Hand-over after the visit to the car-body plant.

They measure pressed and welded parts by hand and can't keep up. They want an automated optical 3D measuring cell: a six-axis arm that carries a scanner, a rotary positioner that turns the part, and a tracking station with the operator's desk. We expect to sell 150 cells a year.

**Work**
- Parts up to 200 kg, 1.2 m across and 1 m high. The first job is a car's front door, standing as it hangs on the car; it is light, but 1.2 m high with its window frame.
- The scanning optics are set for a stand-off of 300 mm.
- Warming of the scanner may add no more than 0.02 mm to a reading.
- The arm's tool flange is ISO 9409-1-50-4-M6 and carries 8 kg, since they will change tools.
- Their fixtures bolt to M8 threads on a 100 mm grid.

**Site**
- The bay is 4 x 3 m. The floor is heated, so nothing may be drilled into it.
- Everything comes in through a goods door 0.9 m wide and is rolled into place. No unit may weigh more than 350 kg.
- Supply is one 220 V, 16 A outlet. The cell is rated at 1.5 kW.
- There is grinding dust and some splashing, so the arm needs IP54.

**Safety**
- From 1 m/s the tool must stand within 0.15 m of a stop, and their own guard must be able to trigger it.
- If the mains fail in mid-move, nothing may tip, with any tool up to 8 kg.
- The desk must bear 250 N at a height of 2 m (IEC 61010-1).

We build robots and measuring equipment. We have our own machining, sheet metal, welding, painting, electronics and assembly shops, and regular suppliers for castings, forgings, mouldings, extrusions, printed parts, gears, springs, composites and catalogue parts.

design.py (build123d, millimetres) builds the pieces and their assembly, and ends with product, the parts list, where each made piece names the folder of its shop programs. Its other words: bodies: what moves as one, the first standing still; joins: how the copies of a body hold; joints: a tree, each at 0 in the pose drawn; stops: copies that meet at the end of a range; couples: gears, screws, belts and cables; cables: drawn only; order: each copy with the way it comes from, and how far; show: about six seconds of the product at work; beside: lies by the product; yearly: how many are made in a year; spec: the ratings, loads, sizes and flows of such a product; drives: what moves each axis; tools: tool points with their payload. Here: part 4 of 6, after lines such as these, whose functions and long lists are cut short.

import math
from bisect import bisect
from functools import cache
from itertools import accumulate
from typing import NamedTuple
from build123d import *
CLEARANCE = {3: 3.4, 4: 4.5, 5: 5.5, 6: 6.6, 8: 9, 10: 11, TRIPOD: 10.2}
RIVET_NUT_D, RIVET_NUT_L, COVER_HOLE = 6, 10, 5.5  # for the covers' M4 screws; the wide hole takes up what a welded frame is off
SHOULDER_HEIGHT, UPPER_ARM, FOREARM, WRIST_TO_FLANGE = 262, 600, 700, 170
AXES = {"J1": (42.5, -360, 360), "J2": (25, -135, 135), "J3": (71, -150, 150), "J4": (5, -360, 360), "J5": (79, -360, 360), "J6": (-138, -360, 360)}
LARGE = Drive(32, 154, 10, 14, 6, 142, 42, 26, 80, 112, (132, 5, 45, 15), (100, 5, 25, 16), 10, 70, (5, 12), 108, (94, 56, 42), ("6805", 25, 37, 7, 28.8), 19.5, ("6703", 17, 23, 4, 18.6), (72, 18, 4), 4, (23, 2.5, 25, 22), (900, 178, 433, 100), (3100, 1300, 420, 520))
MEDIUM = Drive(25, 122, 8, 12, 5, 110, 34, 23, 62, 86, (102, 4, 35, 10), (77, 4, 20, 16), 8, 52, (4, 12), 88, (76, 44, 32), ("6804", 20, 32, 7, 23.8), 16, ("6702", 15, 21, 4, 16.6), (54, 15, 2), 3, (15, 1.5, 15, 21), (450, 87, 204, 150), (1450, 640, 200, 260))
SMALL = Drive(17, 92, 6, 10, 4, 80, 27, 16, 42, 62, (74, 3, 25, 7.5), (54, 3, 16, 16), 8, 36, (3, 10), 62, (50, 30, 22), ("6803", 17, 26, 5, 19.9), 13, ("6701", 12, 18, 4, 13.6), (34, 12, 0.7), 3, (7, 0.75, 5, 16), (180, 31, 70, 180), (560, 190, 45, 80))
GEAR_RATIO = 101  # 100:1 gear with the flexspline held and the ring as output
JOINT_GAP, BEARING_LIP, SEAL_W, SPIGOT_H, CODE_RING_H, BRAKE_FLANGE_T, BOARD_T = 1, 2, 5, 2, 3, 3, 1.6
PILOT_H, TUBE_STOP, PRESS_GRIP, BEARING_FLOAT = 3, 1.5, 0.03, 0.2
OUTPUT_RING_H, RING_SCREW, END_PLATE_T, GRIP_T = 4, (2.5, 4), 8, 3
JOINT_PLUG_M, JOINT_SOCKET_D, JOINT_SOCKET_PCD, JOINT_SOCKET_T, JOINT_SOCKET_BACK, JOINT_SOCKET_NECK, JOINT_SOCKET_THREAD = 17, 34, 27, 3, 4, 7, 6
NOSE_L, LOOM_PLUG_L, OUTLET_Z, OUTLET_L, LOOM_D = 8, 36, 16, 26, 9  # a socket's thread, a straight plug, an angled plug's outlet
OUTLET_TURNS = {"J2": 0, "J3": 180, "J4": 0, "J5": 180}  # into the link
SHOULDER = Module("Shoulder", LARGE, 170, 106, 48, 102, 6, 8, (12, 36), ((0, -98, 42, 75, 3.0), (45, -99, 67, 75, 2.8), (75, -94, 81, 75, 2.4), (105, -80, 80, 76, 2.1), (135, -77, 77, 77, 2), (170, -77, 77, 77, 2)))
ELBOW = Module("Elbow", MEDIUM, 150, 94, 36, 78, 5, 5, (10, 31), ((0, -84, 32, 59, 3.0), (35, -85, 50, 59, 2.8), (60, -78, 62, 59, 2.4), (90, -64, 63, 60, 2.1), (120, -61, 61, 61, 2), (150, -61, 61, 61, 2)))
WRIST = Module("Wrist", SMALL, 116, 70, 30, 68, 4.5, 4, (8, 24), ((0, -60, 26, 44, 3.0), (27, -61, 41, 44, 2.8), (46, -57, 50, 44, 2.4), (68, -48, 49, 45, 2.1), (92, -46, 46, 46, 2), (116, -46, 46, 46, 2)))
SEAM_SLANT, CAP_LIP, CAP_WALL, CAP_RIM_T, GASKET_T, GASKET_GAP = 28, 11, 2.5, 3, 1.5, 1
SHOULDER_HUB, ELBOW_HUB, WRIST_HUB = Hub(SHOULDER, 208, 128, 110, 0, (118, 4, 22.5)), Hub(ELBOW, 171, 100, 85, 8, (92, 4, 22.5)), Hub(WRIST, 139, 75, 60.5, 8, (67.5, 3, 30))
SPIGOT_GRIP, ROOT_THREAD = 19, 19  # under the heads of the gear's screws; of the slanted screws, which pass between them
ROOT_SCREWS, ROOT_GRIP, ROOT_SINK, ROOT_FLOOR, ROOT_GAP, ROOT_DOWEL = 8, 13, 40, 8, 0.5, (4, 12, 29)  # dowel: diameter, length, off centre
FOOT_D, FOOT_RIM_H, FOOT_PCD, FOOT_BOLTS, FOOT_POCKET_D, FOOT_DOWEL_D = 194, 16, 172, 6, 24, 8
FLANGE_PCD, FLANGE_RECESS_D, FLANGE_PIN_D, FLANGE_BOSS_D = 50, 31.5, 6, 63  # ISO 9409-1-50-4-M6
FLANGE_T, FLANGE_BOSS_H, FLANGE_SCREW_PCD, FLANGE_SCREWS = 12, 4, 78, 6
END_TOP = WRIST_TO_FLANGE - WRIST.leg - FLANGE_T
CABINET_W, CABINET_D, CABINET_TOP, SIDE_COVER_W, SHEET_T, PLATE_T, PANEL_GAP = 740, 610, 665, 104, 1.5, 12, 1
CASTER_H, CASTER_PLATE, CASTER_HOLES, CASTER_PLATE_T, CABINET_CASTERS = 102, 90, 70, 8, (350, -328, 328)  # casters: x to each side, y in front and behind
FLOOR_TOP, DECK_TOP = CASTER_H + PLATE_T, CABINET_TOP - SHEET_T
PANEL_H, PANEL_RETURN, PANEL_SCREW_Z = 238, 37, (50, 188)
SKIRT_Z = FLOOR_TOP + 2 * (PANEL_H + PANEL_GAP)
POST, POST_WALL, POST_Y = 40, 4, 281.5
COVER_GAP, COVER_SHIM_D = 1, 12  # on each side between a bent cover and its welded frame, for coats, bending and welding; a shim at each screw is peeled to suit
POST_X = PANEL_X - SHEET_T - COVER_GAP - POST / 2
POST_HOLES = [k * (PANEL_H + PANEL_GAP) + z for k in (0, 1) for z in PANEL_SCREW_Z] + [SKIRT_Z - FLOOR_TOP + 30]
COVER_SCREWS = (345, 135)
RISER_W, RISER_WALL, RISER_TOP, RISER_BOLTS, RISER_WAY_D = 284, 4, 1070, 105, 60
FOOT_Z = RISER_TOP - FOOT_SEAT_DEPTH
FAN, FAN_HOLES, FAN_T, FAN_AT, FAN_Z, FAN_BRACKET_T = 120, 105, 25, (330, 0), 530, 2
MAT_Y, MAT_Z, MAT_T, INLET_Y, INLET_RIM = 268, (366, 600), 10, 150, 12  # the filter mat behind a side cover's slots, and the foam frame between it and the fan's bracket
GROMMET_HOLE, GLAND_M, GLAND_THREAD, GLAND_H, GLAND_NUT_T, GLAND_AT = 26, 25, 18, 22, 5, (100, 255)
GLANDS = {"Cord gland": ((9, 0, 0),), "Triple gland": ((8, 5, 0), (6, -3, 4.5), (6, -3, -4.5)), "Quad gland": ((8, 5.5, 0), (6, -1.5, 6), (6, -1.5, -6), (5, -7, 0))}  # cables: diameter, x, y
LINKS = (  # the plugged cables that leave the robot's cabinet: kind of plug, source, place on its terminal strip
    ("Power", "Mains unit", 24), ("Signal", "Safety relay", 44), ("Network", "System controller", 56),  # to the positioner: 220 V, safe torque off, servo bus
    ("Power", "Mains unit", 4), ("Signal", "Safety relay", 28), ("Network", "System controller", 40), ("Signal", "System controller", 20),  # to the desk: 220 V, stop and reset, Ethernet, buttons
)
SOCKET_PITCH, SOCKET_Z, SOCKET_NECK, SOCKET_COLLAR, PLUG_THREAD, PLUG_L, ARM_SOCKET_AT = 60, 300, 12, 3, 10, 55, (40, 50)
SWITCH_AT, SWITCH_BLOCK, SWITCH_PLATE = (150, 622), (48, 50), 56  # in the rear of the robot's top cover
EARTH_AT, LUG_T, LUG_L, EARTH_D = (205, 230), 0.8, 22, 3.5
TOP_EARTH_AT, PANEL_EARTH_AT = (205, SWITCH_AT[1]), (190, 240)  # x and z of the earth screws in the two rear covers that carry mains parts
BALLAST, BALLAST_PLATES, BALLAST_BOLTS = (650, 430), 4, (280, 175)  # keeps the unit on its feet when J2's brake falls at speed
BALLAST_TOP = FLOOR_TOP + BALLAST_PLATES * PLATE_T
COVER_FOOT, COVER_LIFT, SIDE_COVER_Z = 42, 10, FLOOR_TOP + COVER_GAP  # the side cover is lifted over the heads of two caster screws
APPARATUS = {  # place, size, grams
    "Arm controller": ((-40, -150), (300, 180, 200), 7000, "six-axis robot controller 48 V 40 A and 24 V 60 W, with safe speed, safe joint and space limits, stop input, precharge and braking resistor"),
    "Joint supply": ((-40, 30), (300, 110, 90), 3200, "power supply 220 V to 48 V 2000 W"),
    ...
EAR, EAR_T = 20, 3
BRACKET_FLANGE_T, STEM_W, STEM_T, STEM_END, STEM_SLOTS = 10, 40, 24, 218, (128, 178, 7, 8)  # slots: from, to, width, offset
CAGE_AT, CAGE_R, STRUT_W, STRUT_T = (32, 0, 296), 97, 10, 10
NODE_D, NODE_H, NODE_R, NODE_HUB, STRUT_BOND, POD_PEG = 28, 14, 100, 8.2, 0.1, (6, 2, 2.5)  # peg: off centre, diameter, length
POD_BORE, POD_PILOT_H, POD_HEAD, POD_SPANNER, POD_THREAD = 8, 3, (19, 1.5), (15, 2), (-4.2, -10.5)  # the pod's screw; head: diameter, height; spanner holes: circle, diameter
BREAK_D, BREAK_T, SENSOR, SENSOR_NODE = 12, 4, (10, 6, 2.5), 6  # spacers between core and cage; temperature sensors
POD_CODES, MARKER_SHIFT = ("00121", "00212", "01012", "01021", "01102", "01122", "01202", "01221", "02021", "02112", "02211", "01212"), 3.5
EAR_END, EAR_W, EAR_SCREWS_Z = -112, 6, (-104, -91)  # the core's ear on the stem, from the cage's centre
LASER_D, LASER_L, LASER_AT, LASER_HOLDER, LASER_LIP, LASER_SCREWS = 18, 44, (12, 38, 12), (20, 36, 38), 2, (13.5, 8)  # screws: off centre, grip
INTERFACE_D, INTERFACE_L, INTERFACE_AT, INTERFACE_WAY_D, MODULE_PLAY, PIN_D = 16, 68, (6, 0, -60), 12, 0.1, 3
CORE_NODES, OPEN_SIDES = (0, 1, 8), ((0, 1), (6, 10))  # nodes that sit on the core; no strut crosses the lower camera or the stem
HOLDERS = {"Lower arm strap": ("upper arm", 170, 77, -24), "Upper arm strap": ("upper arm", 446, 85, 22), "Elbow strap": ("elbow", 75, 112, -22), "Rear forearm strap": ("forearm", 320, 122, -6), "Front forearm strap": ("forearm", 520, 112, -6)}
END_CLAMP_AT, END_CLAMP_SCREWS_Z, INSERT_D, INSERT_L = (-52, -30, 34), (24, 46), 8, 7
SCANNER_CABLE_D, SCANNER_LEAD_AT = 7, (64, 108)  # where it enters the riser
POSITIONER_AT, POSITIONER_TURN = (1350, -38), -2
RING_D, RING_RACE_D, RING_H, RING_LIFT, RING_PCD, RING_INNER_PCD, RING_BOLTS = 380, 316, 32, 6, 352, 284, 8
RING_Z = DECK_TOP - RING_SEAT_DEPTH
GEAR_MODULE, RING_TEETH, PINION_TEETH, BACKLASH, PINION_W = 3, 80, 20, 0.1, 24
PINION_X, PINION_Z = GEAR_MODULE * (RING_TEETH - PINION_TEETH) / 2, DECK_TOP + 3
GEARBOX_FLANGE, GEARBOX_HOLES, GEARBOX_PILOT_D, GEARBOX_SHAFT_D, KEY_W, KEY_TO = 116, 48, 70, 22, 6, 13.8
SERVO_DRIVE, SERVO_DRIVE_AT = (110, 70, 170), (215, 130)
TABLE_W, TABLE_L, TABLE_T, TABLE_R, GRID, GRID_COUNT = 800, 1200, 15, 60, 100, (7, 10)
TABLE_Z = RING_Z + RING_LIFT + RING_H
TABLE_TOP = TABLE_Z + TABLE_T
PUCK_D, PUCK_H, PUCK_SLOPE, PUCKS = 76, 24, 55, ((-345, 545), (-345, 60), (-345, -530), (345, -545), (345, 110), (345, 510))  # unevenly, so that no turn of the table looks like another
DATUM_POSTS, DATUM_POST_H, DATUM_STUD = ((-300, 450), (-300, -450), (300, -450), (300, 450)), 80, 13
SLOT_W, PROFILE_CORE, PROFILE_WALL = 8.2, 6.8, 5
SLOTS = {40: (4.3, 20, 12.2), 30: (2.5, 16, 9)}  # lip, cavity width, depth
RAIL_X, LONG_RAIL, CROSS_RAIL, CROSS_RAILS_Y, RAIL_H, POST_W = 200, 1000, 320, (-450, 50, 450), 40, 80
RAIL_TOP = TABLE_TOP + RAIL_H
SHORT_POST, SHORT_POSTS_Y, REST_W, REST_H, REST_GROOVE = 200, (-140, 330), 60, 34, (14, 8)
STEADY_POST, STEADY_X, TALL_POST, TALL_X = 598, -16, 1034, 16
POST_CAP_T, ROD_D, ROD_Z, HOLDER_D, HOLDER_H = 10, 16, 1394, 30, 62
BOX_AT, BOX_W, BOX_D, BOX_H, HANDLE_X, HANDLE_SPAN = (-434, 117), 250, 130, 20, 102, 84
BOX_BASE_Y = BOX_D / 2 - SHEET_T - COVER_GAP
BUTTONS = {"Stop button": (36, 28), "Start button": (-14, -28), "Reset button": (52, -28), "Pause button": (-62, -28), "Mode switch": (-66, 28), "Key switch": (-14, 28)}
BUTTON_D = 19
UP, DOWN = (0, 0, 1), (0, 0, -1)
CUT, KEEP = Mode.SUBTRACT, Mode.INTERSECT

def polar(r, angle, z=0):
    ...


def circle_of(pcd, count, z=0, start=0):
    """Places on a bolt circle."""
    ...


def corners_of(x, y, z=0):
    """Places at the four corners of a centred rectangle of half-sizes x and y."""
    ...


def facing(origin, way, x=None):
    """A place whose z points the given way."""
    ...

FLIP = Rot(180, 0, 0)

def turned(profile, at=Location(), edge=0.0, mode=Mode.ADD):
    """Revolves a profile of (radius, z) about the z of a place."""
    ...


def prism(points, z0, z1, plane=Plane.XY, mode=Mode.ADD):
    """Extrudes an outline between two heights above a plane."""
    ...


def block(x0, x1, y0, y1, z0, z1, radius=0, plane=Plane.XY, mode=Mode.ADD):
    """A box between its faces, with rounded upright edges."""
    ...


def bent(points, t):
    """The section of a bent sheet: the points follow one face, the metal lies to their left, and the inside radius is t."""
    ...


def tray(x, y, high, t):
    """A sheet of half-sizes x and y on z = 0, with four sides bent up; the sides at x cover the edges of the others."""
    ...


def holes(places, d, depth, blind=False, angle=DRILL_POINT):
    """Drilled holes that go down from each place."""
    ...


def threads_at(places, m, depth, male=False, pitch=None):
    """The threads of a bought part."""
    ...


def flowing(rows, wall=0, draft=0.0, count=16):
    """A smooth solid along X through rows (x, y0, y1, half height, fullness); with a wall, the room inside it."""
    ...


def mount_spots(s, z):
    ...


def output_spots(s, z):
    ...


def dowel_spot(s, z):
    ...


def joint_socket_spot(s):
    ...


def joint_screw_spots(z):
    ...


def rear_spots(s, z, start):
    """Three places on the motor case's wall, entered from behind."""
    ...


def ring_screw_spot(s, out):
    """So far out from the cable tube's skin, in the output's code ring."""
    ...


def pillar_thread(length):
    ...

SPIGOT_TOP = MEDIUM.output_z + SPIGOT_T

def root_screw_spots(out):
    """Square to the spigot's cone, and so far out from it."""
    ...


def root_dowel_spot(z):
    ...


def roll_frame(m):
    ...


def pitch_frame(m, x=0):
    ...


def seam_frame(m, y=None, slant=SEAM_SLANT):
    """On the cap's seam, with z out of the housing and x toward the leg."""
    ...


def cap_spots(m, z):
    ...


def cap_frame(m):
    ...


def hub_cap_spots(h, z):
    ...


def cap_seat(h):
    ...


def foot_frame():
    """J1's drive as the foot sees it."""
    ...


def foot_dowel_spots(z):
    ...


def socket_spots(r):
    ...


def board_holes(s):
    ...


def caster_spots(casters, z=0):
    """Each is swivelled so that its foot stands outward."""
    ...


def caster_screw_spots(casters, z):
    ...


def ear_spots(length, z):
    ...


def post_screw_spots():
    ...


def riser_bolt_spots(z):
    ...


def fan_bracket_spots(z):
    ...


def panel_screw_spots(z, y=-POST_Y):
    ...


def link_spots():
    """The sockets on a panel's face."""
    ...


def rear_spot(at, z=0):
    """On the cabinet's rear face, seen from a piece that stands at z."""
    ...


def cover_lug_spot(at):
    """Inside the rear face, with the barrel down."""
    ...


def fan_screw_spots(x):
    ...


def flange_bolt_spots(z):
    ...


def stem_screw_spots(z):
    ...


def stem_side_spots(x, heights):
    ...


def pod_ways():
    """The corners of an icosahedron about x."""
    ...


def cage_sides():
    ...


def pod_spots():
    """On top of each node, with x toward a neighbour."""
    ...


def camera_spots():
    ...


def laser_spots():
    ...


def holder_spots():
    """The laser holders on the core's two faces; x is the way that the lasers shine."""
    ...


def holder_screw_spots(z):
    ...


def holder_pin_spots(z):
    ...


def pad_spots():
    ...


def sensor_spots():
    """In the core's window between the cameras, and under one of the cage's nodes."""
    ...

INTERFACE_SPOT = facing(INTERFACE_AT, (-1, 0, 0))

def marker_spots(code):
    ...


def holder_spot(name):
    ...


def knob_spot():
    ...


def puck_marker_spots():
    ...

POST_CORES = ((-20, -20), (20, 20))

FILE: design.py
@cache
def make_keyboard():
    with BuildPart() as part:
        block(-222, 222, -66, 66, 0, 14, 8)
        with BuildSketch(Plane.XY.offset(14)) as keys:
            with GridLocations(19, 19, 22, 6):
                Rectangle(15, 15)
        extrude(keys.sketch, 6)
    return part.part


@cache
def make_mouse():
    with BuildPart() as part:
        add(Pos(0, 0, 8) * flowing(((-55, -12, 12, 8, 2), (-40, -27, 27, 21, 2.3), (0, -31, 31, 27, 2.4), (40, -28, 28, 18, 2.4), (55, -18, 18, 9, 2.4))))
        block(-60, 60, -40, 40, -30, 0, mode=CUT)
    return part.part


@cache
def make_computer():
    with BuildPart() as part:
        block(-170, 170, -165, 165, 0, 170, 6)
        block(-150, 40, -166, -160, 25, 145, mode=CUT)
    return part.part


def box_screw_spots(y):
    return [facing((x, side * y, 9.5), (0, side, 0)) for x in (-70, 70) for side in (-1, 1)]


@cache
def make_box_base():
    y = BOX_BASE_Y
    with BuildPart() as part:
        prism(bent([(-y, BOX_H - 5), (-y, 0), (y, 0), (y, BOX_H - 5)], SHEET_T), -115, 115, Plane.YZ)
        block(-83, 83, -44, 44, 0, SHEET_T, 5, mode=CUT)
        holes(box_screw_spots(y), RIVET_NUT_D, SHEET_T)
    return part.part


def handle_screw_spots(z):
    return corners_of(HANDLE_X, HANDLE_SPAN / 2, z)


@cache
def make_box_lid():
    """Lies upside down in its own frame."""
    own = (Pos(0, 0, BOX_H) * FLIP).inverse()
    with BuildPart() as part:
        tray(BOX_W / 2, BOX_D / 2, BOX_H - 0.5, SHEET_T)
        holes([own * Pos(*at, BOX_H) for at in BUTTONS.values()], BUTTON_D + 0.3, SHEET_T)
        holes([own * p for p in handle_screw_spots(BOX_H)], CLEARANCE[4], SHEET_T)
        holes([own * p for p in box_screw_spots(BOX_D / 2)], CLEARANCE[4], SHEET_T)
    return part.part


@cache
def make_bow_handle():
    y = HANDLE_SPAN / 2
    with BuildPart() as part:
        with BuildLine() as path:
            FilletPolyline((0, -y, 0), (0, -y, 18), (20, -y, 38), (20, y, 38), (0, y, 18), (0, y, 0), radius=9)
        sweep(Face(Wire.make_circle(4, Plane((0, -y, 0)))), path.wire())
        holes([Pos(0, side * y, 0) * FLIP for side in (-1, 1)], 4, 9)
    return part.part


@cache
def make_button(head_d, high, toggle=False):
    with BuildPart() as part:
        turned([(0, -30), (BUTTON_D / 2, -30), (BUTTON_D / 2, 0), (11.5, 0), (11.5, 6), (8, 6), *([(8, high - 10), (head_d / 2, high - 10)] if high > 16 else []), (head_d / 2, high, 1.5), (0, high)])
        if toggle:
            block(-2.5, 2.5, -9, 9, high - 1, high + 10, 2)
    return part.part


@cache
def make_ramp(lid):
    with BuildPart() as part:
        if lid:
            block(-45, 45, 0, 900, 28, 32)
        else:
            prism([(-110, 0), (110, 0), (110, 4), (45, 30), (45, 28), (36, 28), (36, 5), (-36, 5), (-36, 28), (-45, 28), (-45, 30), (-110, 4)], -900, 0, Plane.XZ)
    return part.part


pieces, places, bodies, joins, joints, stops, couples, drives, cables, order = {}, {}, {"frame": []}, [], [], [], [], [], [], []


def made(name, material, finish, **more):
    pieces[name] = {"folder": name.lower().replace(" ", "_"), "material": material, "finish": finish, **more}


def bought(name, what, material, finish, grams, **more):
    pieces[name] = {"bought": what, "material": material, "finish": finish, "grams": grams, **more}


def spot(frame, x=0, y=0, z=0):
    return list((frame * Pos(x, y, z)).position)


def heading(frame, way):
    return list(((frame * Pos(*way)).position - frame.position).normalized())


class Unit:
    """A sub-assembly: it places copies in its own frame, on their bodies, and keeps the order in which they go in."""

    def __init__(self, name, frame=Location(), body="frame"):
        self.name, self.frame, self.body, self.steps = name, frame, body, []

    def place(self, piece, at=Location(), body=None):
        places.setdefault(piece, []).append(self.frame * at)
        copy = f"{piece}-{len(places[piece])}"
        bodies.setdefault(body or self.body, []).append(copy)
        return copy

    def step(self, copies, way=UP, travel=60, frame=None, **more):
        self.steps.append({"put": copies, "from": heading(frame or self.frame, way), "travel": travel, **more} if self.steps else {"put": copies})
        return copies

    def fit(self, piece, at=Location(), way=UP, travel=60, body=None, **holds):
        """One copy, which comes from the given way; holds name its joins, such as glue=copy."""
        copy, = self.step([self.place(piece, at, body)], way, travel)
        for kind, others in holds.items():
            joins.extend([copy, other, kind] for other in (others if isinstance(others, list) else [others]))
        return copy

    def fit_all(self, piece, spots, travel=30, body=None, singly=False, **holds):
        """Copies that each come along their own z; those that are parallel go in together, unless singly."""
        copies, runs = [self.place(piece, at, body) for at in spots], {}
        for copy, at in zip(copies, spots):
            runs.setdefault((tuple(round(v, 6) + 0 for v in heading(at, UP)), singly and copy), []).append(copy)
        for (along, _), run in runs.items():
            self.step(run, along, travel)
        for kind, other in holds.items():
            joins.extend([copy, other, kind] for copy in copies)
        return copies

    def screws(self, m, length, spots, body=None, button=False, travel=None, singly=False, out=()):
        """out: the moves that lead on into the open, for screws inside a frame."""
        name = f"{'Button screw' if button else 'Screw'} M{m}x{length}"
        pieces[name] = {"bought": f"{'ISO7380' if button else 'ISO4762'} M{m}x{length}", "finish": "stainless steel" if button else "blackened steel"}
        copies = self.fit_all(name, spots, travel or length + 3, body, singly)
        if out:
            self.by_path([v * (travel or length + 3) for v in heading(spots[0], UP)], *out)
        return copies

    def dowels(self, d, length, spots, into, body=None):
        pieces[f"Dowel {d}x{length}"] = {"bought": f"ISO2338 {d}x{length}"}
        return self.fit_all(f"Dowel {d}x{length}", spots, length, body, press=into)

    def by_path(self, *moves):
        """The last step goes by several straight moves, given from its place outward."""
        self.steps[-1] = {"put": self.steps[-1]["put"], "path": [[v * math.hypot(*move) for v in heading(self.frame, move)] for move in moves]}

    def take(self, unit, way=UP, travel=150, frame=None):
        """A finished sub-assembly, which comes from the given way."""
        order.append({"group": unit.name, "steps": unit.steps})
        self.step(["@" + unit.name], way, travel, frame)


def hinge(name, on, moves, frame, way=UP, **more):
    joints.append({"name": name, "type": "hinge", "on": on, "moves": moves, "at": spot(frame), "axis": heading(frame, way), **more})


def points_of(legs):
    return [(body, Vector(spot(frame, *p))) for body, frame, run in legs for p in run]


def cable(d, *legs, finish="black rubber", radius=None):
    """Straight runs with round corners. legs: (body, frame, corners), in the order in which the cable runs."""
    points = points_of(legs)
    runs = [b[1] - a[1] for a, b in zip(points, points[1:])]
    ways = [run.normalized() for run in runs]
    reach = [0, *((radius or 4 * d) * math.tan(math.radians(a.get_angle(b)) / 2) for a, b in zip(ways, ways[1:])), 0]
    share = [min(1, 0.97 * run.length / max(a + b, 0.1)) for run, a, b in zip(runs, reach, reach[1:])]
    through = [(*points[0], ways[0])]
    for k, (body, corner) in enumerate(points[1:-1], 1):
        t = reach[k] * min(share[k - 1], share[k])
        through += [(body, corner - ways[k - 1] * t, ways[k - 1]), (body, corner + ways[k] * t, ways[k])] if t > 0.3 else [(body, corner, ways[k])]
    cables.append({"d": d, "finish": finish, "through": [[body, list(p), list(way)] for body, p, way in (*through, (*points[-1], ways[-1]))]})


def hanging_cable(d, *legs, finish="black rubber"):
    """One smooth curve through its points."""
    points = points_of(legs)
    ways = [(b[1] - a[1]).normalized() for a, b in zip(points, points[1:])]
    lengths = [(b[1] - a[1]).length for a, b in zip(points, points[1:])]
    along = [ways[0], *((a * q + b * p).normalized() for a, b, p, q in zip(ways, ways[1:], lengths, lengths[1:])), ways[-1]]
    cables.append({"d": d, "finish": finish, "through": [[body, list(p), list(way)] for (body, p), way in zip(points, along)]})


# Every cap screw in a drive, on a joint's output and on the table's gearing is of grade 12.9, and is set with medium threadlocker.
cell = Unit("cell")


# The arm
WHITE, CAP_GREY, ALUMINIUM = "#eef1f4 paint", "#24272b plastic", "aluminium 6061-T6"
for s in (LARGE, MEDIUM, SMALL):
    watts, rated, peak, speed = s.rating
    gear, motor, brake = f"strain wave reducer size {s.size}, 100:1, hollow, with crossed roller bearing", f"frameless servo motor {s.stator[0]} mm, 48 V {watts} W", f"spring-applied brake 48 V 10 W, {s.brake[2]} N m"
    bought(f"Flexspline {s.size}", gear, "steel", "steel", round(0.51 * s.grams[0]))
    bought(f"Circular spline {s.size}", gear, "steel", "steel", round(0.4 * s.grams[0]), threads=threads_at(output_spots(s, s.output_z), s.output[1], 2 * s.output[1]))
    bought(f"Wave generator {s.size}", gear, "steel", "steel", round(0.09 * s.grams[0]))
    bought(f"Output seal {s.size}", gear, "rubber NBR", "black rubber", s.size // 6)
    bought(f"Stator {s.size}", motor, "steel", "copper", s.grams[1])
    bought(f"Rotor {s.size}", motor, "steel", "steel", s.grams[2])
    bought(f"Brake {s.size}", brake, "steel", "blackened steel", round(0.85 * s.grams[3]))
    bought(f"Brake disc {s.size}", brake, "steel", "steel", round(0.15 * s.grams[3]))
    pieces[f"Inner ring {s.bearing[0]}"] = {"bought": f"BEARING {s.bearing[0]}"}
    pieces[f"Outer ring {s.bearing[0]}"] = {"bought": f"BEARING {s.bearing[0]}"}
    thin, bore, outside, width, _ = s.tube_bearing
    for ring, share in (("Inner", 0.3), ("Outer", 0.7)):
        bought(f"{ring} ring {thin}", f"ball bearing {thin}-ZZ, {bore} x {outside} x {width}", "bearing steel 100Cr6", "steel", round(share * bore / 4, 1))
    bought(f"Shaft seal {s.size}", f"rotary shaft seal {s.bearing[1]} x {s.bearing[2]} x {SEAL_W} NBR", "rubber NBR", "black rubber", 3)
    bought(f"V ring {s.size}", f"V-ring seal VA-{s.tube_d} NBR", "rubber NBR", "black rubber", 0.4)
    bought(f"Wave washer {s.size}", f"bearing preload wave washer {s.bearing[2]} mm", "spring steel", "steel", 0.4, flexible=True)
    bought(f"Lead bush {s.size}", f"silicone cable bush {s.lead_d:g} x {s.lead_hole}", "silicone", "black rubber", 0.1)
    bought(f"Motor code ring {s.size}", f"incremental magnetic code ring {s.brake[0] - 2} mm", "steel", "dark grey plastic", s.size)
    bought(f"Output code ring {s.size}", f"absolute magnetic code ring {s.tube_d + 10} mm, 19 bit", "steel", "dark grey plastic", s.size // 3,
           threads=threads_at([ring_screw_spot(s, 5)], RING_SCREW[0], 5, pitch=0.45))
    bought(f"Read head {s.size}", f"dual encoder read head {s.case_d} mm, 3.3 V", "FR4", "green plastic", s.size)
    bought(f"Guard ring {s.size}", f"edge grommet for a {s.tube_d - 2} mm bore", "rubber EPDM", "black rubber", 1)
    made(f"Motor case {s.size}", ALUMINIUM, "aluminium")
    made(f"Rear flange {s.size}", ALUMINIUM, "aluminium")
    made(f"End plate {s.size}", ALUMINIUM, "aluminium")
    made(f"Rotor shaft {s.size}", "alloy steel 42CrMo4", "steel")
    made(f"Cable tube {s.size}", "stainless steel 304", "stainless steel")
    made(f"Output flange {s.size}", ALUMINIUM, "aluminium")
    made(f"Trim ring {s.size}", ALUMINIUM, "chrome")
    made(f"Drive board {s.size}", "FR4", "green plastic")
for m in (SHOULDER, ELBOW, WRIST):
    made(f"{m.name} housing", "aluminium A356", WHITE)
    made(f"{m.name} rear cap", "PC-ABS", CAP_GREY)
    made(f"{m.name} hub cap", "PA12", CAP_GREY)
    made(f"{m.name} rear gasket", "foam", "black rubber")
    made(f"{m.name} hub gasket", "foam", "black rubber")
pieces["Set screw"] = {"bought": "ISO4026 M{}x{}".format(*RING_SCREW), "finish": "blackened steel"}
made("Upper arm", "aluminium A356", WHITE)
made("Forearm", "aluminium A356", WHITE)
made("Foot", ALUMINIUM, WHITE)
made("Wrist end", ALUMINIUM, WHITE)
made("Forearm spigot", ALUMINIUM, "aluminium")
made("Tool flange", ALUMINIUM, "aluminium")
bought("Teach button", "sealed push button M6, 24 V", "stainless steel 304", "black plastic", 4, threads=threads_at([Location()], 6, 8, True))
plug_thread = lambda m: threads_at([FLIP], m, NOSE_L + 1, pitch=1)
TRUNK_POLES = f"M{JOINT_PLUG_M} x 1, 7-pole: 48 V 28 A on four contacts, 24 V and a bus pair"
bought("Joint socket", f"keyed flange socket {TRUNK_POLES}", "zinc", "nickel", 28, threads=threads_at([Pos(0, 0, JOINT_SOCKET_NECK + NOSE_L)], JOINT_PLUG_M, NOSE_L, True))
for kind in ("Angled", "Straight"):
    bought(f"{kind} joint plug", f"keyed {kind.lower()} plug {TRUNK_POLES}", "PA6", "black plastic", 22, threads=plug_thread(JOINT_PLUG_M))
bought("Tool socket", "4-pole tool socket with M6 stem, 48 V 5 A and bus", "brass", "black plastic", 6, threads=threads_at([Location()], 6, 8, True))

angle = {name: axis[0] for name, axis in AXES.items()}
BASE = Pos(0, 0, FOOT_Z)
SHOULDER_AT = BASE * Rot(0, 0, angle["J1"]) * Pos(0, 0, SHOULDER_HEIGHT) * Rot(0, 90, 0)
UPPER_ARM_AT = SHOULDER_AT * Rot(0, angle["J2"] - 180, 0)
ELBOW_AT = UPPER_ARM_AT * Pos(UPPER_ARM, 0, 0) * Rot(0, angle["J3"], 0)
FOREARM_AT = ELBOW_AT * Rot(angle["J4"], 0, 0)
WRIST_AT = FOREARM_AT * Pos(FOREARM, 0, 0) * Rot(0, angle["J5"], 0)
END_AT = WRIST_AT * Rot(angle["J6"], 0, 0) * roll_frame(WRIST)
TOOL_AT = END_AT * Pos(0, 0, END_TOP + FLANGE_T) * Rot(0, 0, -90)


def pillars(unit, m, length, stud, spots, body=None):
    name = f"Pillar M{m}x{length:g} stud {stud}"
    bought(name, f"hexagon pillar M{m} x {length:g}, male and female", "brass", "brass", round(length * m / 20), threads=threads_at([Location()], m, stud, True) + threads_at([Pos(0, 0, length)], m, pillar_thread(length)))
    return unit.fit_all(name, spots, stud + 3, body)


def build_drive(axis, m, frame, held, output_frame, driven):
    """One drive as a cartridge: held is the body of its housing, driven that of its output."""
    s = m.drive
    unit, rotor, out, n = Unit(f"{axis} drive", frame, held), f"{axis} rotor", frame.inverse() * output_frame, s.size
    inner, outer = f"Inner ring {s.bearing[0]}", f"Outer ring {s.bearing[0]}"
    spindle = Unit(f"{axis} spindle", frame, rotor)
    shaft = spindle.fit(f"Rotor shaft {n}")
    magnets = spindle.fit(f"Rotor {n}", travel=90, glue=shaft)
    races = []
    for z, way in ((s.front_bearing_z, UP), (s.rear_z + BEARING_LIP, DOWN)):
        rings = spindle.step([spindle.place(inner, Pos(0, 0, z)), spindle.place(outer, Pos(0, 0, z), held)], way, 60)
        joins.append([rings[0], shaft, "press"])
        races.append(rings[1])
    case = unit.fit(f"Motor case {n}")
    stator = unit.fit(f"Stator {n}", way=DOWN, glue=case)
    unit.take(spindle, DOWN, 110)
    joins.append([races[0], case, "glue"])
    unit.fit(f"Wave washer {n}", way=DOWN, travel=40)
    rear = unit.fit(f"Rear flange {n}", way=DOWN, travel=40, glue=races[1])
    unit.fit(f"Shaft seal {n}", Pos(0, 0, s.gear_z), press=case)
    unit.fit(f"Lead bush {n}", way=DOWN, travel=45, press=rear)
    unit.step([unit.place(f"Brake {n}"), unit.place(f"Brake disc {n}", body=rotor)], DOWN, 30)
    face, reach = s.rear_z - BRAKE_FLANGE_T, {32: 18, 25: 16, 17: 14}[n]
    unit.screws(s.rear_m, {32: 20, 25: 16, 17: 16}[n], rear_spots(s, face, 0))
    pillars(unit, s.rear_m, face - s.head_z, reach, rear_spots(s, face, 60))
    unit.fit(f"Motor code ring {n}", way=DOWN, travel=10, body=rotor, press=shaft)
    spline, ring, generator, _ = unit.step([unit.place(f"Flexspline {n}"), unit.place(f"Circular spline {n}", out, driven), unit.place(f"Wave generator {n}", body=rotor), unit.place(f"Output seal {n}")], UP, 50)
    joins.append([generator, shaft, "glue"])
    stem = Unit(f"{axis} output", output_frame, driven)
    flange = stem.fit("Forearm spigot" if axis == "J4" else f"Output flange {n}")
    tube = stem.fit(f"Cable tube {n}", way=DOWN, travel=15, press=flange)
    stem.fit(f"Guard ring {n}", Pos(0, 0, s.link_z + PILOT_H), travel=30, press=flange)
    stem.fit(f"V ring {n}", way=DOWN, travel=145, press=tube)
    if axis == "J4":
        stem.dowels(*ROOT_DOWEL[:2], root_dowel_spot(SPIGOT_TOP - ROOT_DOWEL[1] / 2), flange)
    else:
        stem.dowels(*s.dowel, dowel_spot(s, s.output_z + 0.5), flange)
    unit.take(stem, UP, 155)
    unit.fit(f"Output code ring {n}", way=DOWN, travel=15, body=driven)
    unit.fit(f"Read head {n}", way=DOWN, travel=15)
    thin = Pos(0, 0, s.tube_end)
    race, _ = unit.step([unit.place(f"Inner ring {s.tube_bearing[0]}", thin, driven), unit.place(f"Outer ring {s.tube_bearing[0]}", thin)], DOWN, 10)
    joins.append([race, tube, "press"])
    unit.fit_all("Set screw", [ring_screw_spot(s, RING_SCREW[1])], 8, driven)
    plate = unit.fit(f"End plate {n}", way=DOWN, travel=15)
    if axis in ("J1", "J4", "J6"):
        unit.screws(s.rear_m, 16, rear_spots(s, s.back_z, 60))
    else:
        pillars(unit, s.rear_m, m.board_gap[0], 16, rear_spots(s, s.back_z, 60))
    if axis in OUTLET_TURNS:  # the socket comes with its cores, which go down the tube and are gripped while the drive's back is still open
        unit.fit("Joint socket", out * joint_socket_spot(s), travel=30, body=driven)
        unit.screws(3, 8, [out * joint_socket_spot(s) * at for at in joint_screw_spots(JOINT_SOCKET_T)], driven, travel=35)
    bought(f"Cable grip {axis}", f"slit multi-hole grommet for a {s.grip_d} mm bore", "rubber EPDM", "black rubber", 1)
    unit.fit(f"Cable grip {axis}", way=DOWN, travel=10, press=plate)
    hinge(rotor, held, rotor, frame)
    joint = next(j for j in joints if j["name"] == axis)
    sense = round(Vector(joint["axis"]).dot(Vector(heading(frame, UP)))) * (1 if joint["moves"] == driven else -1)
    couples.append({"follows": rotor, "drive": axis, "ratio": sense * GEAR_RATIO, "between": [generator, ring if joint["moves"] == driven else spline], "unit": True})
    # Rated and peak are the gear's. Stretched out with the scanner, J2 and J3 hold 205 and 80 N m; with the whole payload they hold 280 and
    # 125 N m, 1.6 and 1.4 times their rating, which is for short spells only. The next larger gears don't go into these barrels.
    drives.append({"joint": axis, "by": [stator, magnets], "rated": s.rating[1], "peak": s.rating[2], "speed": s.rating[3], "brake": True})
    return unit


def board_frame(m, k):
    """Under the board of the barrel's drive (0) or of the leg's (1); z and the sockets point at the cap."""
    return pitch_frame(m) * Pos(0, 0, m.drive.back_z - sum(m.board_gap[:k + 1]) - k * BOARD_T) * FLIP


def build_module(m, frame, body, *sides):
    """A housing with its two drives and their boards; sides: (axis, the drive's frame, the output's frame and body)."""
    s, unit = m.drive, Unit(f"{body} module", frame, body)
    housing = unit.fit(f"{m.name} housing")
    for axis, at, output_frame, driven in sides:
        unit.take(build_drive(axis, m, frame * at, body, output_frame, driven), UP, 130, frame * at)
        unit.fit(f"Trim ring {s.size}", at, heading(at, UP), 60, glue=housing)
        unit.screws(s.mount[1], s.mount[2], [at * p for p in mount_spots(s, s.gear_z + s.outer_ring_h)])
    # Each board is plugged up from the open cap's side, the first before the second goes on; the closed module is then reached by its sockets alone.
    screw_spots = lambda k: [board_frame(m, k) * p for p in board_holes(s)[0]]
    unit.fit(f"Drive board {s.size}", board_frame(m, 0), (0, 1, 0), 90)
    pillars(unit, s.rear_m, m.board_gap[1], 2 * s.rear_m, screw_spots(0))
    unit.fit(f"Drive board {s.size}", board_frame(m, 1), (0, 1, 0), 90)
    unit.screws(s.rear_m, 8, screw_spots(1))
    unit.fit(f"{m.name} rear gasket", seam_frame(m) * Pos(0, 0, (GASKET_GAP - GASKET_T) / 2), (0, 1, 0), 90)
    unit.fit(f"{m.name} rear cap", cap_frame(m), (0, 1, 0), 90)
    unit.screws(3, 10, [seam_frame(m) * p for p in cap_spots(m, GASKET_GAP + CAP_RIM_T)])
    return unit


def loom_plug_spot(axis, s):
    return OUTPUTS[axis] * joint_socket_spot(s) * Pos(0, 0, JOINT_SOCKET_NECK) * Rot(0, 0, OUTLET_TURNS[axis])


def close_hub(unit, h, axis, body):
    """Bolts a link to a gear, plugs its loom in and closes its cap."""
    s, frame = h.module.drive, OUTPUTS[axis]
    seat = frame * cap_seat(h)
    unit.screws(s.output[1], s.output[2], [frame * p for p in output_spots(s, s.link_z + s.web_t)], body, travel=80)
    unit.fit_all("Angled joint plug", [loom_plug_spot(axis, s)], 60, body)
    unit.fit(f"{h.module.name} hub gasket", seat * Pos(0, 0, (GASKET_GAP - GASKET_T) / 2), heading(seat, UP), 10, body)
    unit.fit(f"{h.module.name} hub cap", seat * Pos(0, 0, GASKET_GAP), heading(seat, UP), 15, body)
    unit.screws(3, 8, [seat * p for p in hub_cap_spots(h, GASKET_GAP + 2.2)], body)


OUTPUTS = {"J1": BASE * foot_frame(), "J2": UPPER_ARM_AT * pitch_frame(SHOULDER), "J3": UPPER_ARM_AT * pitch_frame(ELBOW, UPPER_ARM), "J4": FOREARM_AT * roll_frame(ELBOW), "J5": FOREARM_AT * pitch_frame(WRIST, FOREARM), "J6": END_AT}
# The ranges are the bare arm's. With the scanner and its conduit on, the safe limits in the controller are J1 -135 to 135, J4 -90 to 90,
# J5 -120 to 120 (the cage would meet the forearm at 155) and J6 -360 to -100 degrees
CHAIN = ("frame", "shoulder", "upper arm", "elbow", "forearm", "wrist", "tool")
for (name, (drawn, least, most)), on, moves, way in zip(AXES.items(), CHAIN, CHAIN[1:], (DOWN, DOWN, DOWN, UP, DOWN, UP)):
    hinge(name, on, moves, OUTPUTS[name], way, range=[least - drawn, most - drawn])

arm = Unit("arm")
arm.take(build_module(SHOULDER, SHOULDER_AT, "shoulder", ("J1", roll_frame(SHOULDER), OUTPUTS["J1"], "frame"), ("J2", pitch_frame(SHOULDER), OUTPUTS["J2"], "upper arm")))
arm.fit("Foot", BASE, DOWN)
arm.screws(LARGE.output[1], LARGE.output[2], [OUTPUTS["J1"] * p for p in output_spots(LARGE, LARGE.link_z + LARGE.web_t)])
arm.fit("Upper arm", UPPER_ARM_AT, heading(OUTPUTS["J2"], UP), body="upper arm")
close_hub(arm, SHOULDER_HUB, "J2", "upper arm")
arm.take(build_module(ELBOW, ELBOW_AT, "elbow", ("J4", roll_frame(ELBOW), OUTPUTS["J4"], "forearm"), ("J3", pitch_frame(ELBOW), OUTPUTS["J3"], "upper arm")), DOWN, 60, OUTPUTS["J3"])
close_hub(arm, ELBOW_HUB, "J3", "upper arm")
arm.screws(MEDIUM.output[1], 25, [OUTPUTS["J4"] * p for p in output_spots(MEDIUM, MEDIUM.output_z + SPIGOT_GRIP)], "forearm", travel=35)
arm.fit_all("Straight joint plug", [loom_plug_spot("J4", MEDIUM)], 25, "forearm")  # its loom lies in the forearm already, and is drawn out at the root by its slack
arm.fit("Forearm", FOREARM_AT, heading(OUTPUTS["J4"], UP), 80, "forearm")
arm.screws(5, 30, [OUTPUTS["J4"] * p for p in root_screw_spots(ROOT_GRIP)], "forearm", travel=52)
arm.take(build_module(WRIST, WRIST_AT, "wrist", ("J6", roll_frame(WRIST), END_AT, "tool"), ("J5", pitch_frame(WRIST), OUTPUTS["J5"], "forearm")), DOWN, 60, OUTPUTS["J5"])
close_hub(arm, WRIST_HUB, "J5", "forearm")
arm.fit("Wrist end", END_AT, heading(END_AT, UP), body="tool")
arm.screws(SMALL.output[1], SMALL.output[2], [END_AT * p for p in output_spots(SMALL, SMALL.link_z + SMALL.web_t)], "tool")
arm.fit_all("Teach button", [END_AT * p for p in socket_spots(SMALL.body_d / 2)[:2]], 12, "tool")
arm.fit_all("Tool socket", [END_AT * p for p in socket_spots(SMALL.body_d / 2)[2:]], 12, "tool")
tool_flange = arm.fit("Tool flange", END_AT * Pos(0, 0, END_TOP), heading(END_AT, UP), 20, "tool")
arm.screws(4, 12, [END_AT * p for p in circle_of(FLANGE_SCREW_PCD, FLANGE_SCREWS, END_TOP + FLANGE_T - FLANGE_BOSS_H - 4.4)], "tool")


# Cabinets
LIGHT, DARK, BLACK, STEEL, SHEET = "#d5d9e0 paint", "#2c333c paint", "#141517 paint", "mild steel S235", "steel DC01"
for name in ("Cabinet floor", "Ballast plate", "Cabinet post", "Robot deck", "Riser half", "Riser foot plate", "Riser top plate"):
    made(name, STEEL, LIGHT)
for name in ("Panel", "Socket panel", "Robot top cover", "Fan bracket"):
    made(name, SHEET, LIGHT)
made("Side cover", SHEET, DARK)
made("Fan seal", "foam", "black rubber")
bought("Filter mat", f"self-adhesive filter mat for fine dust, {2 * MAT_Y} x {MAT_Z[1] - MAT_Z[0]} x {MAT_T}", "foam", "white plastic", 40)
CASTER = "levelling caster 500 kg, plate 90 x 90"
bought("Caster", CASTER, "aluminium", "#e9e6dc paint", 700, threads=threads_at(corners_of(CASTER_HOLES / 2, CASTER_HOLES / 2, CASTER_H), 8, CASTER_PLATE_T))
bought("Caster wheel", CASTER, "PA6", "black plastic", 90)
bought("Caster foot", CASTER, "steel", "black plastic", 330)
bought("Grommet", f"push-in grommet for a {GROMMET_HOLE} mm hole, which grips a {SCANNER_CABLE_D} mm cable", "rubber EPDM", "black rubber", 4)
for name, leads in GLANDS.items():
    bought(name, f"cable gland M{GLAND_M} x 1.5 with long thread and {len(leads)}-hole insert", "PA6", "black plastic", 20, threads=threads_at([Location()], GLAND_M, GLAND_THREAD, True, 1.5))
bought("Gland nut", f"lock nut M{GLAND_M} x 1.5", "PA6", "black plastic", 3, threads=threads_at([Location()], GLAND_M, GLAND_NUT_T, pitch=1.5))
round_thread = lambda z, depth, male=False: threads_at([z], GLAND_M, depth, male, 1.5)
for kind, what in (("Power", "3-pole 250 V 16 A"), ("Signal", "8-pole 24 V"), ("Network", "Ethernet"), ("Arm", "48 V 50 A, 24 V 2 A and a bus pair")):
    bought(f"{kind} plug", f"keyed round plug M{GLAND_M}, {what}", "PA6", "black plastic", 40, threads=round_thread(FLIP, PLUG_THREAD + 1))
    if kind != "Arm":
        bought(f"{kind} socket", f"keyed round panel socket M{GLAND_M}, {what}", "PA6", "black plastic", 25, threads=round_thread(Location(), SOCKET_NECK, True) + round_thread(Pos(0, 0, SOCKET_COLLAR + PLUG_THREAD), PLUG_THREAD, True))
bought("Switch handle", "lockable main switch handle, centre fixing", "PA6", "#d8322e plastic", 55, threads=round_thread(Location(), SOCKET_NECK, True))
bought("Main switch", "two-pole main switch with breaker, 250 V 16 A", "PA6", "grey plastic", 150, threads=round_thread(Location(), SOCKET_NECK))
bought("Cover shim", f"self-adhesive laminated shim 4.5 x {COVER_SHIM_D} x {COVER_GAP}, peeled in steps of 0.1", "PET", "black plastic", 0.14)
bought("Earth lug", "toothed ring terminal M6, 2.5 mm2", "brass", "nickel", 2)
pieces["Nut M6"] = {"bought": "ISO4032 M6", "finish": "stainless steel"}
bought("Mains plug", "earthed mains plug 250 V 16 A", "PVC", "black plastic", 45)
bought("Fan", "fan 24 V 4 W, 120 x 25, with M4 inserts on its inlet side", "PBT", "black plastic", 160, threads=threads_at([Pos(side * FAN_HOLES / 2, side * FAN_HOLES / 2, FAN_T) for side in (-1, 1)], 4, FAN_T))
for name, (_, _, grams, what) in APPARATUS.items():
    bought(name, what, "steel", "grey paint", grams)
ARM_CASE_AT, ARM_CASE = APPARATUS["Arm controller"][:2]
ARM_SOCKET = Pos(*ARM_CASE_AT, BALLAST_TOP) * Pos(*ARM_SOCKET_AT, ARM_CASE[2] - 10)
pieces["Arm controller"]["threads"] = round_thread(Pos(*ARM_SOCKET_AT, ARM_CASE[2] - 10 + PLUG_THREAD), PLUG_THREAD, True)

def fit_casters(unit, casters, floor_t, **way_in):
    for at in caster_spots(casters):
        unit.step([unit.place(name, at) for name in ("Caster", "Caster wheel", "Caster foot")], DOWN, 20)
    unit.screws(8, 5 * math.ceil((CASTER_PLATE_T + floor_t) / 5), caster_screw_spots(casters, CASTER_H + floor_t), **way_in)


def fit_apparatus(unit, name, at, size, z):
    way = Vector(0, math.copysign(1, at[1])) if abs(at[0]) < 150 else Vector(1, 0)
    unit.fit(name, Pos(*at, z), tuple(way), 500)
    unit.screws(5, 12, [Pos(*at, z) * p for p in ear_spots(size[0], EAR_T)], travel=size[2] + 15, out=[tuple(way * 500)])


def fit_cable_entry(unit, gland, at, earth_at, floor_t):
    """The gland through a floor, and the earth screw on a spot that is masked from the paint."""
    top = CASTER_H + floor_t
    unit.fit(gland, Pos(*at, top))
    unit.by_path((0, 0, 70), (0, 300, 0))
    unit.fit("Gland nut", Pos(*at, top - PLATE_T), DOWN, 20)
    unit.fit("Earth lug", Pos(*earth_at, top))
    unit.by_path((0, 0, 70), (0, 300, 0))
    unit.screws(6, 12, [Pos(*earth_at, top + LUG_T)], travel=70, out=[(0, 300, 0)])


def fit_cover_earth(unit, at, *way_out):
    """A screw through a rear cover, with the lug under its nut on a spot that is masked from the paint."""
    own = unit.frame.inverse()
    unit.screws(6, 12, [own * rear_spot(at)], button=True)
    for name, z in (("Earth lug", 0), ("Nut M6", LUG_T)):
        unit.fit(name, own * cover_lug_spot(at) * Pos(0, 0, z))
        unit.by_path(tuple(15 * v for v in heading(own, (0, -1, 0))), *way_out)


def open_cabinet(name, frame, deck):
    """The welded frame on its casters."""
    unit = Unit(name, frame)
    floor = unit.fit("Cabinet floor", Pos(0, 0, CASTER_H))
    spots = [at * Rot(0, 0, 180 * (at.position.X < 0)) for at in corners_of(POST_X, POST_Y, FLOOR_TOP)]
    posts = unit.fit_all("Cabinet post", spots, weld=floor)
    unit.fit(deck, Pos(0, 0, DECK_TOP - PLATE_T), weld=posts)
    fit_casters(unit, CABINET_CASTERS, PLATE_T)
    for post, at in zip(posts, spots):
        unit.fit_all("Cover shim", [at * p for p in post_screw_spots()], 20, glue=post)
    return unit


def close_cabinet(unit, socket_panel=None):
    """All but the top cover; the socket panel takes the place of the lower rear one."""
    for turn in (0, 180):
        for k in (0, 1):
            if socket_panel and turn and not k:
                unit.take(socket_panel, (0, 1, 0), 60)
            else:
                unit.fit("Panel", Rot(0, 0, turn) * Pos(0, 0, FLOOR_TOP + k * (PANEL_H + PANEL_GAP)), heading(Rot(0, 0, turn), (0, -1, 0)))
    unit.screws(4, 8, [p for y in (-POST_Y, POST_Y) for z in POST_HOLES for p in panel_screw_spots(FLOOR_TOP + z, y)], button=True)
    for turn in (0, 180):
        side = Unit(f"{unit.name} {'left' if turn else 'right'} cover", unit.frame * Rot(0, 0, turn) * Pos(CABINET_W / 2, 0, SIDE_COVER_Z))
        cover = side.fit("Side cover")
        side.fit("Filter mat", way=(-1, 0, 0), travel=110, glue=cover)
        unit.take(side)
        unit.by_path((0, 0, COVER_LIFT), tuple(polar(130, turn)))
    unit.screws(5, 10, corners_of(*COVER_SCREWS, CABINET_TOP), button=True)


riser = Unit("riser")
ends = [riser.fit("Riser foot plate", Pos(0, 0, DECK_TOP))]
halves = [riser.fit("Riser half", Pos(0, 0, DECK_TOP), (0, -1, 0), 150, weld=ends)]
halves.append(riser.fit("Riser half", Pos(0, 0, DECK_TOP) * Rot(0, 0, 180), (0, 1, 0), 150, weld=ends + halves))
riser_top = riser.fit("Riser top plate", Pos(0, 0, RISER_TOP - PLATE_T), weld=halves)
riser.dowels(FOOT_DOWEL_D, 20, foot_dowel_spots(FOOT_Z - 10), riser_top)
riser.fit("Grommet", Pos(*SCANNER_LEAD_AT, RISER_TOP), travel=15, press=riser_top)

robot = open_cabinet("robot unit", Location(), "Robot deck")
robot.take(riser)
robot.screws(10, 25, [p * FLIP for p in riser_bolt_spots(DECK_TOP - PLATE_T)])
for k in range(BALLAST_PLATES):
    robot.fit("Ballast plate", Pos(0, 0, FLOOR_TOP + k * PLATE_T), (1, 0, 0), 700)
robot.screws(8, BALLAST_TOP - CASTER_H, corners_of(*BALLAST_BOLTS, BALLAST_TOP))
for name in ("Joint supply", "Arm controller", "System controller", "Mains unit", "Logic supply", "Safety relay"):
    fit_apparatus(robot, name, *APPARATUS[name][:2], BALLAST_TOP)
fit_cable_entry(robot, "Cord gland", GLAND_AT, EARTH_AT, PLATE_T)
for turn in (0, 180):  # both fans draw air in through the mat behind the middle slots, and it leaves by the outer ones
    side = Rot(0, 0, turn)
    wall = robot.fit("Fan bracket", side, heading(side, (1, 0, 0)), 100)
    robot.screws(5, 12, [side * p * FLIP for p in fan_bracket_spots(DECK_TOP - PLATE_T - FAN_BRACKET_T)])
    robot.fit("Fan", side * facing((FAN_AT[0] - FAN_BRACKET_T - FAN_T, 0, FAN_Z), (1, 0, 0), (0, 1, 0)), DOWN, 130)
    robot.screws(4, 12, [side * p for p in fan_screw_spots(FAN_AT[0])])
    robot.fit("Fan seal", side, heading(side, (1, 0, 0)), 40, glue=wall)
robot.fit("Robot top cover", Pos(0, 0, SKIRT_Z), travel=500)
robot.fit("Main switch", rear_spot(SWITCH_AT) * Pos(0, 0, -SHEET_T))
robot.by_path((0, 0, -70), (0, 100, 0))
robot.fit_all("Switch handle", [rear_spot(SWITCH_AT)], 20)
fit_cover_earth(robot, TOP_EARTH_AT, (0, 0, -70), (0, 100, 0))
robot.take(arm, UP, 40)
robot.screws(8, 25, circle_of(FOOT_PCD, FOOT_BOLTS, FOOT_Z + FOOT_RIM_H), travel=45, singly=True)
robot.fit("Arm plug", ARM_SOCKET)
robot.by_path((0, 0, 20), (0, -300, 0))
sockets = Unit("socket panel", Rot(0, 0, 180) * Pos(0, 0, FLOOR_TOP))
sockets.fit("Socket panel")
for (kind, *_), at in zip(LINKS, link_spots()):
    sockets.fit_all(f"{kind} socket", [at], 20)
    sockets.fit("Gland nut", at * Pos(0, 0, -SHEET_T), (0, 1, 0), 20)
fit_cover_earth(sockets, PANEL_EARTH_AT)
close_cabinet(robot, sockets)
for (kind, *_), at in zip(LINKS, link_spots()):
    robot.fit_all(f"{kind} plug", [sockets.frame * at * Pos(0, 0, SOCKET_COLLAR)], 15)


# Scanner and conduit
# Core and cage are each of one metal, so that they keep their shape as they warm. The Computer scales the cameras' baseline and the markers'
# places by 23 ppm a kelvin from the two sensors; read to 1 K of the metal's mean, that leaves 0.007 mm of depth at 300 mm and 0.006 mm across the pods.
for name in ("Bracket flange", "Bracket stem", "Cage strut", "Scanner core", "Laser holder"):
    made(name, ALUMINIUM, BLACK)
made("Cage node", "aluminium 6063-T6", BLACK, threads=threads_at([Pos(0, 0, POD_THREAD[0])], 4, NODE_H + POD_THREAD[0]))
made("Marker pod", "aluminium A380", BLACK)
made("Pod screw", "aluminium 7075-T6", BLACK, threads=threads_at([Pos(0, 0, POD_THREAD[0])], 4, POD_THREAD[0] - POD_THREAD[1], True))
made("End clamp", "PA12", "#111214 plastic")
bought("Cage spacer", f"insulating spacer 3.2 x {BREAK_D} x {BREAK_T}, glass-epoxy", "FR4", "black plastic", 0.8)
bought("Temperature sensor", "surface temperature sensor Pt1000, class AA, with two-core lead", "aluminium", "black plastic", 0.5)
bought("Marker", "self-adhesive retro-reflective target 12 mm", "PET", "#e6e8ea plastic", 0.07)
bought("Scanner camera", "scanner camera with lens and ring light, 12 V 4 W", "aluminium", "#3a3e44 paint", 110)
bought("Laser", "blue line laser module, class II, 5 V 2 W", "aluminium", "#2a3fa8 paint", 30)
bought("Scanner interface", "scanner interface with socket, 24 V in, 12 V and 5 V out, two Pt1000 inputs", "aluminium", "black paint", 25)
bought("Clamp knob", "knob screw M6", "PA6", "#d2321e plastic", 9, threads=threads_at([Pos(0, 0, 1)], 6, 10.5, True))
bought("Threaded insert", "knurled heat-set insert M6", "brass", "brass", 1.3, threads=threads_at([Location()], 6, INSERT_L))
bought("Conduit holder", "conduit holder NW29", "PA6", "black plastic", 18)
for name in HOLDERS:
    bought(name, "rubber tension strap 16 mm", "rubber EPDM", "#e4e7ea rubber", 18)

CAGE = TOOL_AT * Pos(*CAGE_AT)
scanner = Unit("scanner", CAGE, "tool")
core = scanner.fit("Scanner core")
for at, laser in zip(holder_spots(), laser_spots()):
    scanner.dowels(PIN_D, 8, [at * p for p in holder_pin_spots(-4)], core)
    holder, = scanner.fit_all("Laser holder", [at], 10)
    scanner.screws(3, 16, [at * p for p in holder_screw_spots(LASER_SCREWS[1])], travel=50)
    scanner.fit("Laser", laser, (-1, 0, 0), 110, glue=holder)
scanner.dowels(PIN_D, 10, [at * Pos(0, 0, -4) for at in pad_spots()], core)
spacers = scanner.fit_all("Cage spacer", pad_spots(), 10, glue=core)
scanner.fit_all("Temperature sensor", sensor_spots()[:1], 5, glue=core)
scanner.by_path((-5, 0, 0), (0, 0, -20), (0, -60, 0))
scanner.fit_all("Scanner interface", [INTERFACE_SPOT], 110, glue=core)
scanner.fit_all("Scanner camera", camera_spots(), 60, glue=core)
nodes = {k: scanner.fit_all("Cage node", [pod_spots()[k]], 20, glue=spacer)[0] for k, spacer in zip(CORE_NODES, spacers)}
for i, j in (side for side in cage_sides() if side not in OPEN_SIDES):
    a, b = pod_ways()[i], pod_ways()[j]
    strut = scanner.fit("Cage strut", facing((0, 0, 0), a.cross(b), a + b) * Pos(0, 0, -STRUT_W / 2), tuple((a + b).normalized()), 30, glue=[nodes[k] for k in (i, j) if k in nodes])
    if j not in nodes:
        nodes[j], = scanner.fit_all("Cage node", [pod_spots()[j]], 20, glue=strut)
scanner.fit_all("Temperature sensor", sensor_spots()[1:], glue=nodes[SENSOR_NODE])
scanner.by_path(*(tuple(Vector(heading(sensor_spots()[1], way)) * reach) for way, reach in ((UP, 8), (polar(1, 36), 30), (DOWN, 45))))
for k, (at, code) in enumerate(zip(pod_spots(), POD_CODES)):
    pod = scanner.fit("Marker pod", at, heading(at, UP), 10, glue=nodes[k])
    screw, = scanner.fit_all("Pod screw", [at], 40)
    *sides, top = (at * p for p in marker_spots(code))
    scanner.fit_all("Marker", sides, 2, glue=pod)
    scanner.fit_all("Marker", [top], 2, glue=screw)
bracket = Unit("bracket", TOOL_AT, "tool")
bracket.fit("Bracket stem")
bracket.fit("Bracket flange", way=DOWN, travel=20)
bracket.screws(5, 16, stem_screw_spots(2))
robot.dowels(FLANGE_PIN_D, 16, [TOOL_AT * p for p in circle_of(FLANGE_PCD, 1, -8, 90)], tool_flange, "tool")
robot.take(bracket, UP, 20, TOOL_AT)
robot.screws(6, 20, [TOOL_AT * p for p in flange_bolt_spots(BRACKET_FLANGE_T)], "tool")
end_clamp = robot.fit("End clamp", TOOL_AT, heading(TOOL_AT, (-1, 0, 0)), 60, "tool")
robot.screws(5, 16, [TOOL_AT * p for p in stem_side_spots(-STEM_W / 2 - 6, [z + 16 for z in END_CLAMP_SCREWS_Z])], "tool", travel=60)
robot.fit_all("Threaded insert", [TOOL_AT * knob_spot()], 12, "tool", press=end_clamp)
robot.fit_all("Clamp knob", [TOOL_AT * knob_spot()], 15, "tool")
robot.take(scanner, UP, 60, TOOL_AT)
robot.screws(5, 16, [CAGE * p for p in stem_side_spots(-CAGE_AT[0] - STEM_W / 2 - EAR_W, EAR_SCREWS_Z)], "tool", travel=80)
LINK_AT = {"upper arm": UPPER_ARM_AT, "elbow": ELBOW_AT, "forearm": FOREARM_AT}
for name, (link, *_) in HOLDERS.items():
    strap = robot.place(name, LINK_AT[link], link)
    robot.steps.append({"put": [strap], "in_place": "tied"})
    robot.fit_all("Conduit holder", [LINK_AT[link] * holder_spot(name)], 20, link, tie=strap)
    joins.append([strap, {"upper arm": "Upper arm-1", "elbow": "Elbow housing-1", "forearm": "Forearm-1"}[link], "tie"])
cell.take(robot)


# Positioner
PROFILE = "aluminium 6063-T6"
made("Table deck", STEEL, LIGHT)
made("Table top cover", SHEET, LIGHT)
made("Pinion", "steel C45", "steel")
made("Pinion washer", STEEL, "zinc steel")
for name in ("Table plate", "Puck", "Door rest"):
    made(name, ALUMINIUM, BLACK)
for name in ("Datum post", "Rod holder", "Steady rod", "Post cap"):
    made(name, ALUMINIUM, "aluminium")
pieces["Datum post"]["threads"] = threads_at([Pos(0, 0, -3)], 8, DATUM_STUD - 3, True)
pieces["Table plate"]["threads"] = threads_at([Pos(*at, TABLE_T) for at in DATUM_POSTS], 8, TABLE_T)
RAILS = {"Door rail": (LONG_RAIL, SHORT_POSTS_Y, -1), "Back rail": (LONG_RAIL, (), 1), "Steady rail": (CROSS_RAIL, (STEADY_X,), 1), "Middle rail": (CROSS_RAIL, (TALL_X,), 1), "End rail": (CROSS_RAIL, (), 1)}
for name in (*RAILS, "Short post", "Steady post", "Tall post", "Clamp arm"):
    made(name, PROFILE, BLACK)
SLEWING, SERVO = "sealed slewing ring 380 mm, inner gear module 3 x 80", "absolute servo motor 220 V 750 W with brake and planetary gearbox 40:1"
bought("Slewing outer ring", SLEWING, "steel", "blackened steel", 8200)
bought("Slewing gear ring", SLEWING, "steel", "steel", 7900, threads=threads_at(circle_of(RING_INNER_PCD, RING_BOLTS, RING_H, 180 / RING_BOLTS), 8, 22))
bought("Table servo", SERVO, "steel", "black paint", 7200)
bought("Table servo shaft", SERVO, "steel", "steel", 260, threads=threads_at([Pos(0, 0, PINION_Z - DECK_TOP + PLATE_T + PINION_W - 0.5)], 6, 16))
bought("Servo drive", "servo drive 220 V 750 W with bus and safe torque off", "aluminium", "grey paint", 1500)
bought("Gusset", "die-cast corner bracket 80 x 80 x 40", "aluminium", "black paint", 150)
bought("Large washer", "washer ISO 7093 8.4 x 24 x 2", "steel", "zinc steel", 6)
bought("Slot nut M8", "slot nut M8 for an 8 mm slot", "steel", "zinc steel", 12, threads=threads_at([Pos(0, 0, -1)], 8, SLOTS[40][2] - 2.5))
bought("Slot nut M6", "slot nut M6 for an 8 mm slot", "steel", "zinc steel", 14, threads=threads_at([Pos(0, 0, -1)], 6, SLOTS[40][2] - 2.5))
TOGGLE = "hold-down toggle clamp 1 kN, locking over centre, with rubber spindle"
bought("Toggle clamp", TOGGLE, "steel", "blackened steel", 110)
bought("Clamp lever", TOGGLE, "steel", "blackened steel", 170)
bought("Clamp pad", TOGGLE, "rubber NBR", "black rubber", 3)
bought("Rod cap", f"rubber end cap {ROD_D} mm", "rubber EPDM", "black rubber", 3)
bought("Door", "car front door, body in white", "steel", "#b9c3c9 paint", 15000, prop=True)

POSITIONER = Pos(*POSITIONER_AT) * Rot(0, 0, POSITIONER_TURN)
UNDER_DECK = Pos(PINION_X, 0, DECK_TOP - PLATE_T)
positioner = open_cabinet("positioner", POSITIONER, "Table deck")
gear_motor = Unit("gear motor", POSITIONER, "pinion")
servo = gear_motor.step([gear_motor.place("Table servo", UNDER_DECK, "frame"), gear_motor.place("Table servo shaft", UNDER_DECK)])
pinion = gear_motor.fit("Pinion", Pos(PINION_X, 0, PINION_Z))
gear_motor.fit("Pinion washer", Pos(PINION_X, 0, PINION_Z + PINION_W))
gear_motor.screws(6, 16, [Pos(PINION_X, 0, PINION_Z + PINION_W + 3)], button=True)
positioner.take(gear_motor)
positioner.by_path((0, 0, -60), (400, 0, 0))
positioner.screws(8, 20, [UNDER_DECK * p * FLIP for p in corners_of(GEARBOX_HOLES, GEARBOX_HOLES, -10)], singly=True)
# The ring's seat and the gearbox's pilot are cut in one set-up, and leave a backlash of 0.15, which is 0.07 degrees of the table; the tracker measures where it stands.
_, gear_ring = positioner.step([positioner.place("Slewing outer ring", Pos(0, 0, RING_Z)), positioner.place("Slewing gear ring", Pos(0, 0, RING_Z + RING_LIFT), "table")])
positioner.screws(8, 35, circle_of(RING_PCD, RING_BOLTS, RING_Z + RING_H - 9, 180 / RING_BOLTS))
fit_apparatus(positioner, "Servo drive", SERVO_DRIVE_AT, SERVO_DRIVE, FLOOR_TOP)
fit_cable_entry(positioner, "Triple gland", GLAND_AT, EARTH_AT, PLATE_T)
positioner.fit("Table top cover", Pos(0, 0, SKIRT_Z), travel=500)
close_cabinet(positioner)
positioner.body = "table"
table = positioner.fit("Table plate", Pos(0, 0, TABLE_Z))
positioner.screws(8, 25, circle_of(RING_INNER_PCD, RING_BOLTS, TABLE_TOP - 8.5, 180 / RING_BOLTS))
for at in (Pos(*p, TABLE_TOP) for p in PUCKS):
    puck = positioner.fit("Puck", at)
    positioner.fit_all("Marker", [at * p for p in puck_marker_spots()], 3, glue=puck)
positioner.screws(8, 25, [Pos(*p, TABLE_TOP + PUCK_H - 9) for p in PUCKS])
positioner.fit_all("Datum post", [Pos(*p, TABLE_TOP) for p in DATUM_POSTS])


def lay_rail(name, x, y, along, posts=()):
    """A rail with its posts screwed on from below; along is the way of its length."""
    length = RAILS[name][0]
    unit = Unit(name.lower(), POSITIONER, "table")
    unit.fit(name, facing(Vector(x, y, TABLE_TOP + RAIL_H / 2) - Vector(*along) * length / 2, along, Vector(0, 0, 1).cross(Vector(*along))))
    for post, at in posts:
        unit.fit(post, Pos(*at, RAIL_TOP))
        unit.screws(8, 45, [Pos(at[0] + u, at[1] + v, TABLE_TOP + 14) * FLIP for u, v in POST_CORES], travel=65)
    return unit


def screw_down(unit, x, y, along, spots):
    positioner.take(unit)
    positioner.screws(8, 18, [Pos(Vector(x, y, TABLE_TOP + PROFILE_WALL) + Vector(*along) * w) for w in spots], travel=60)
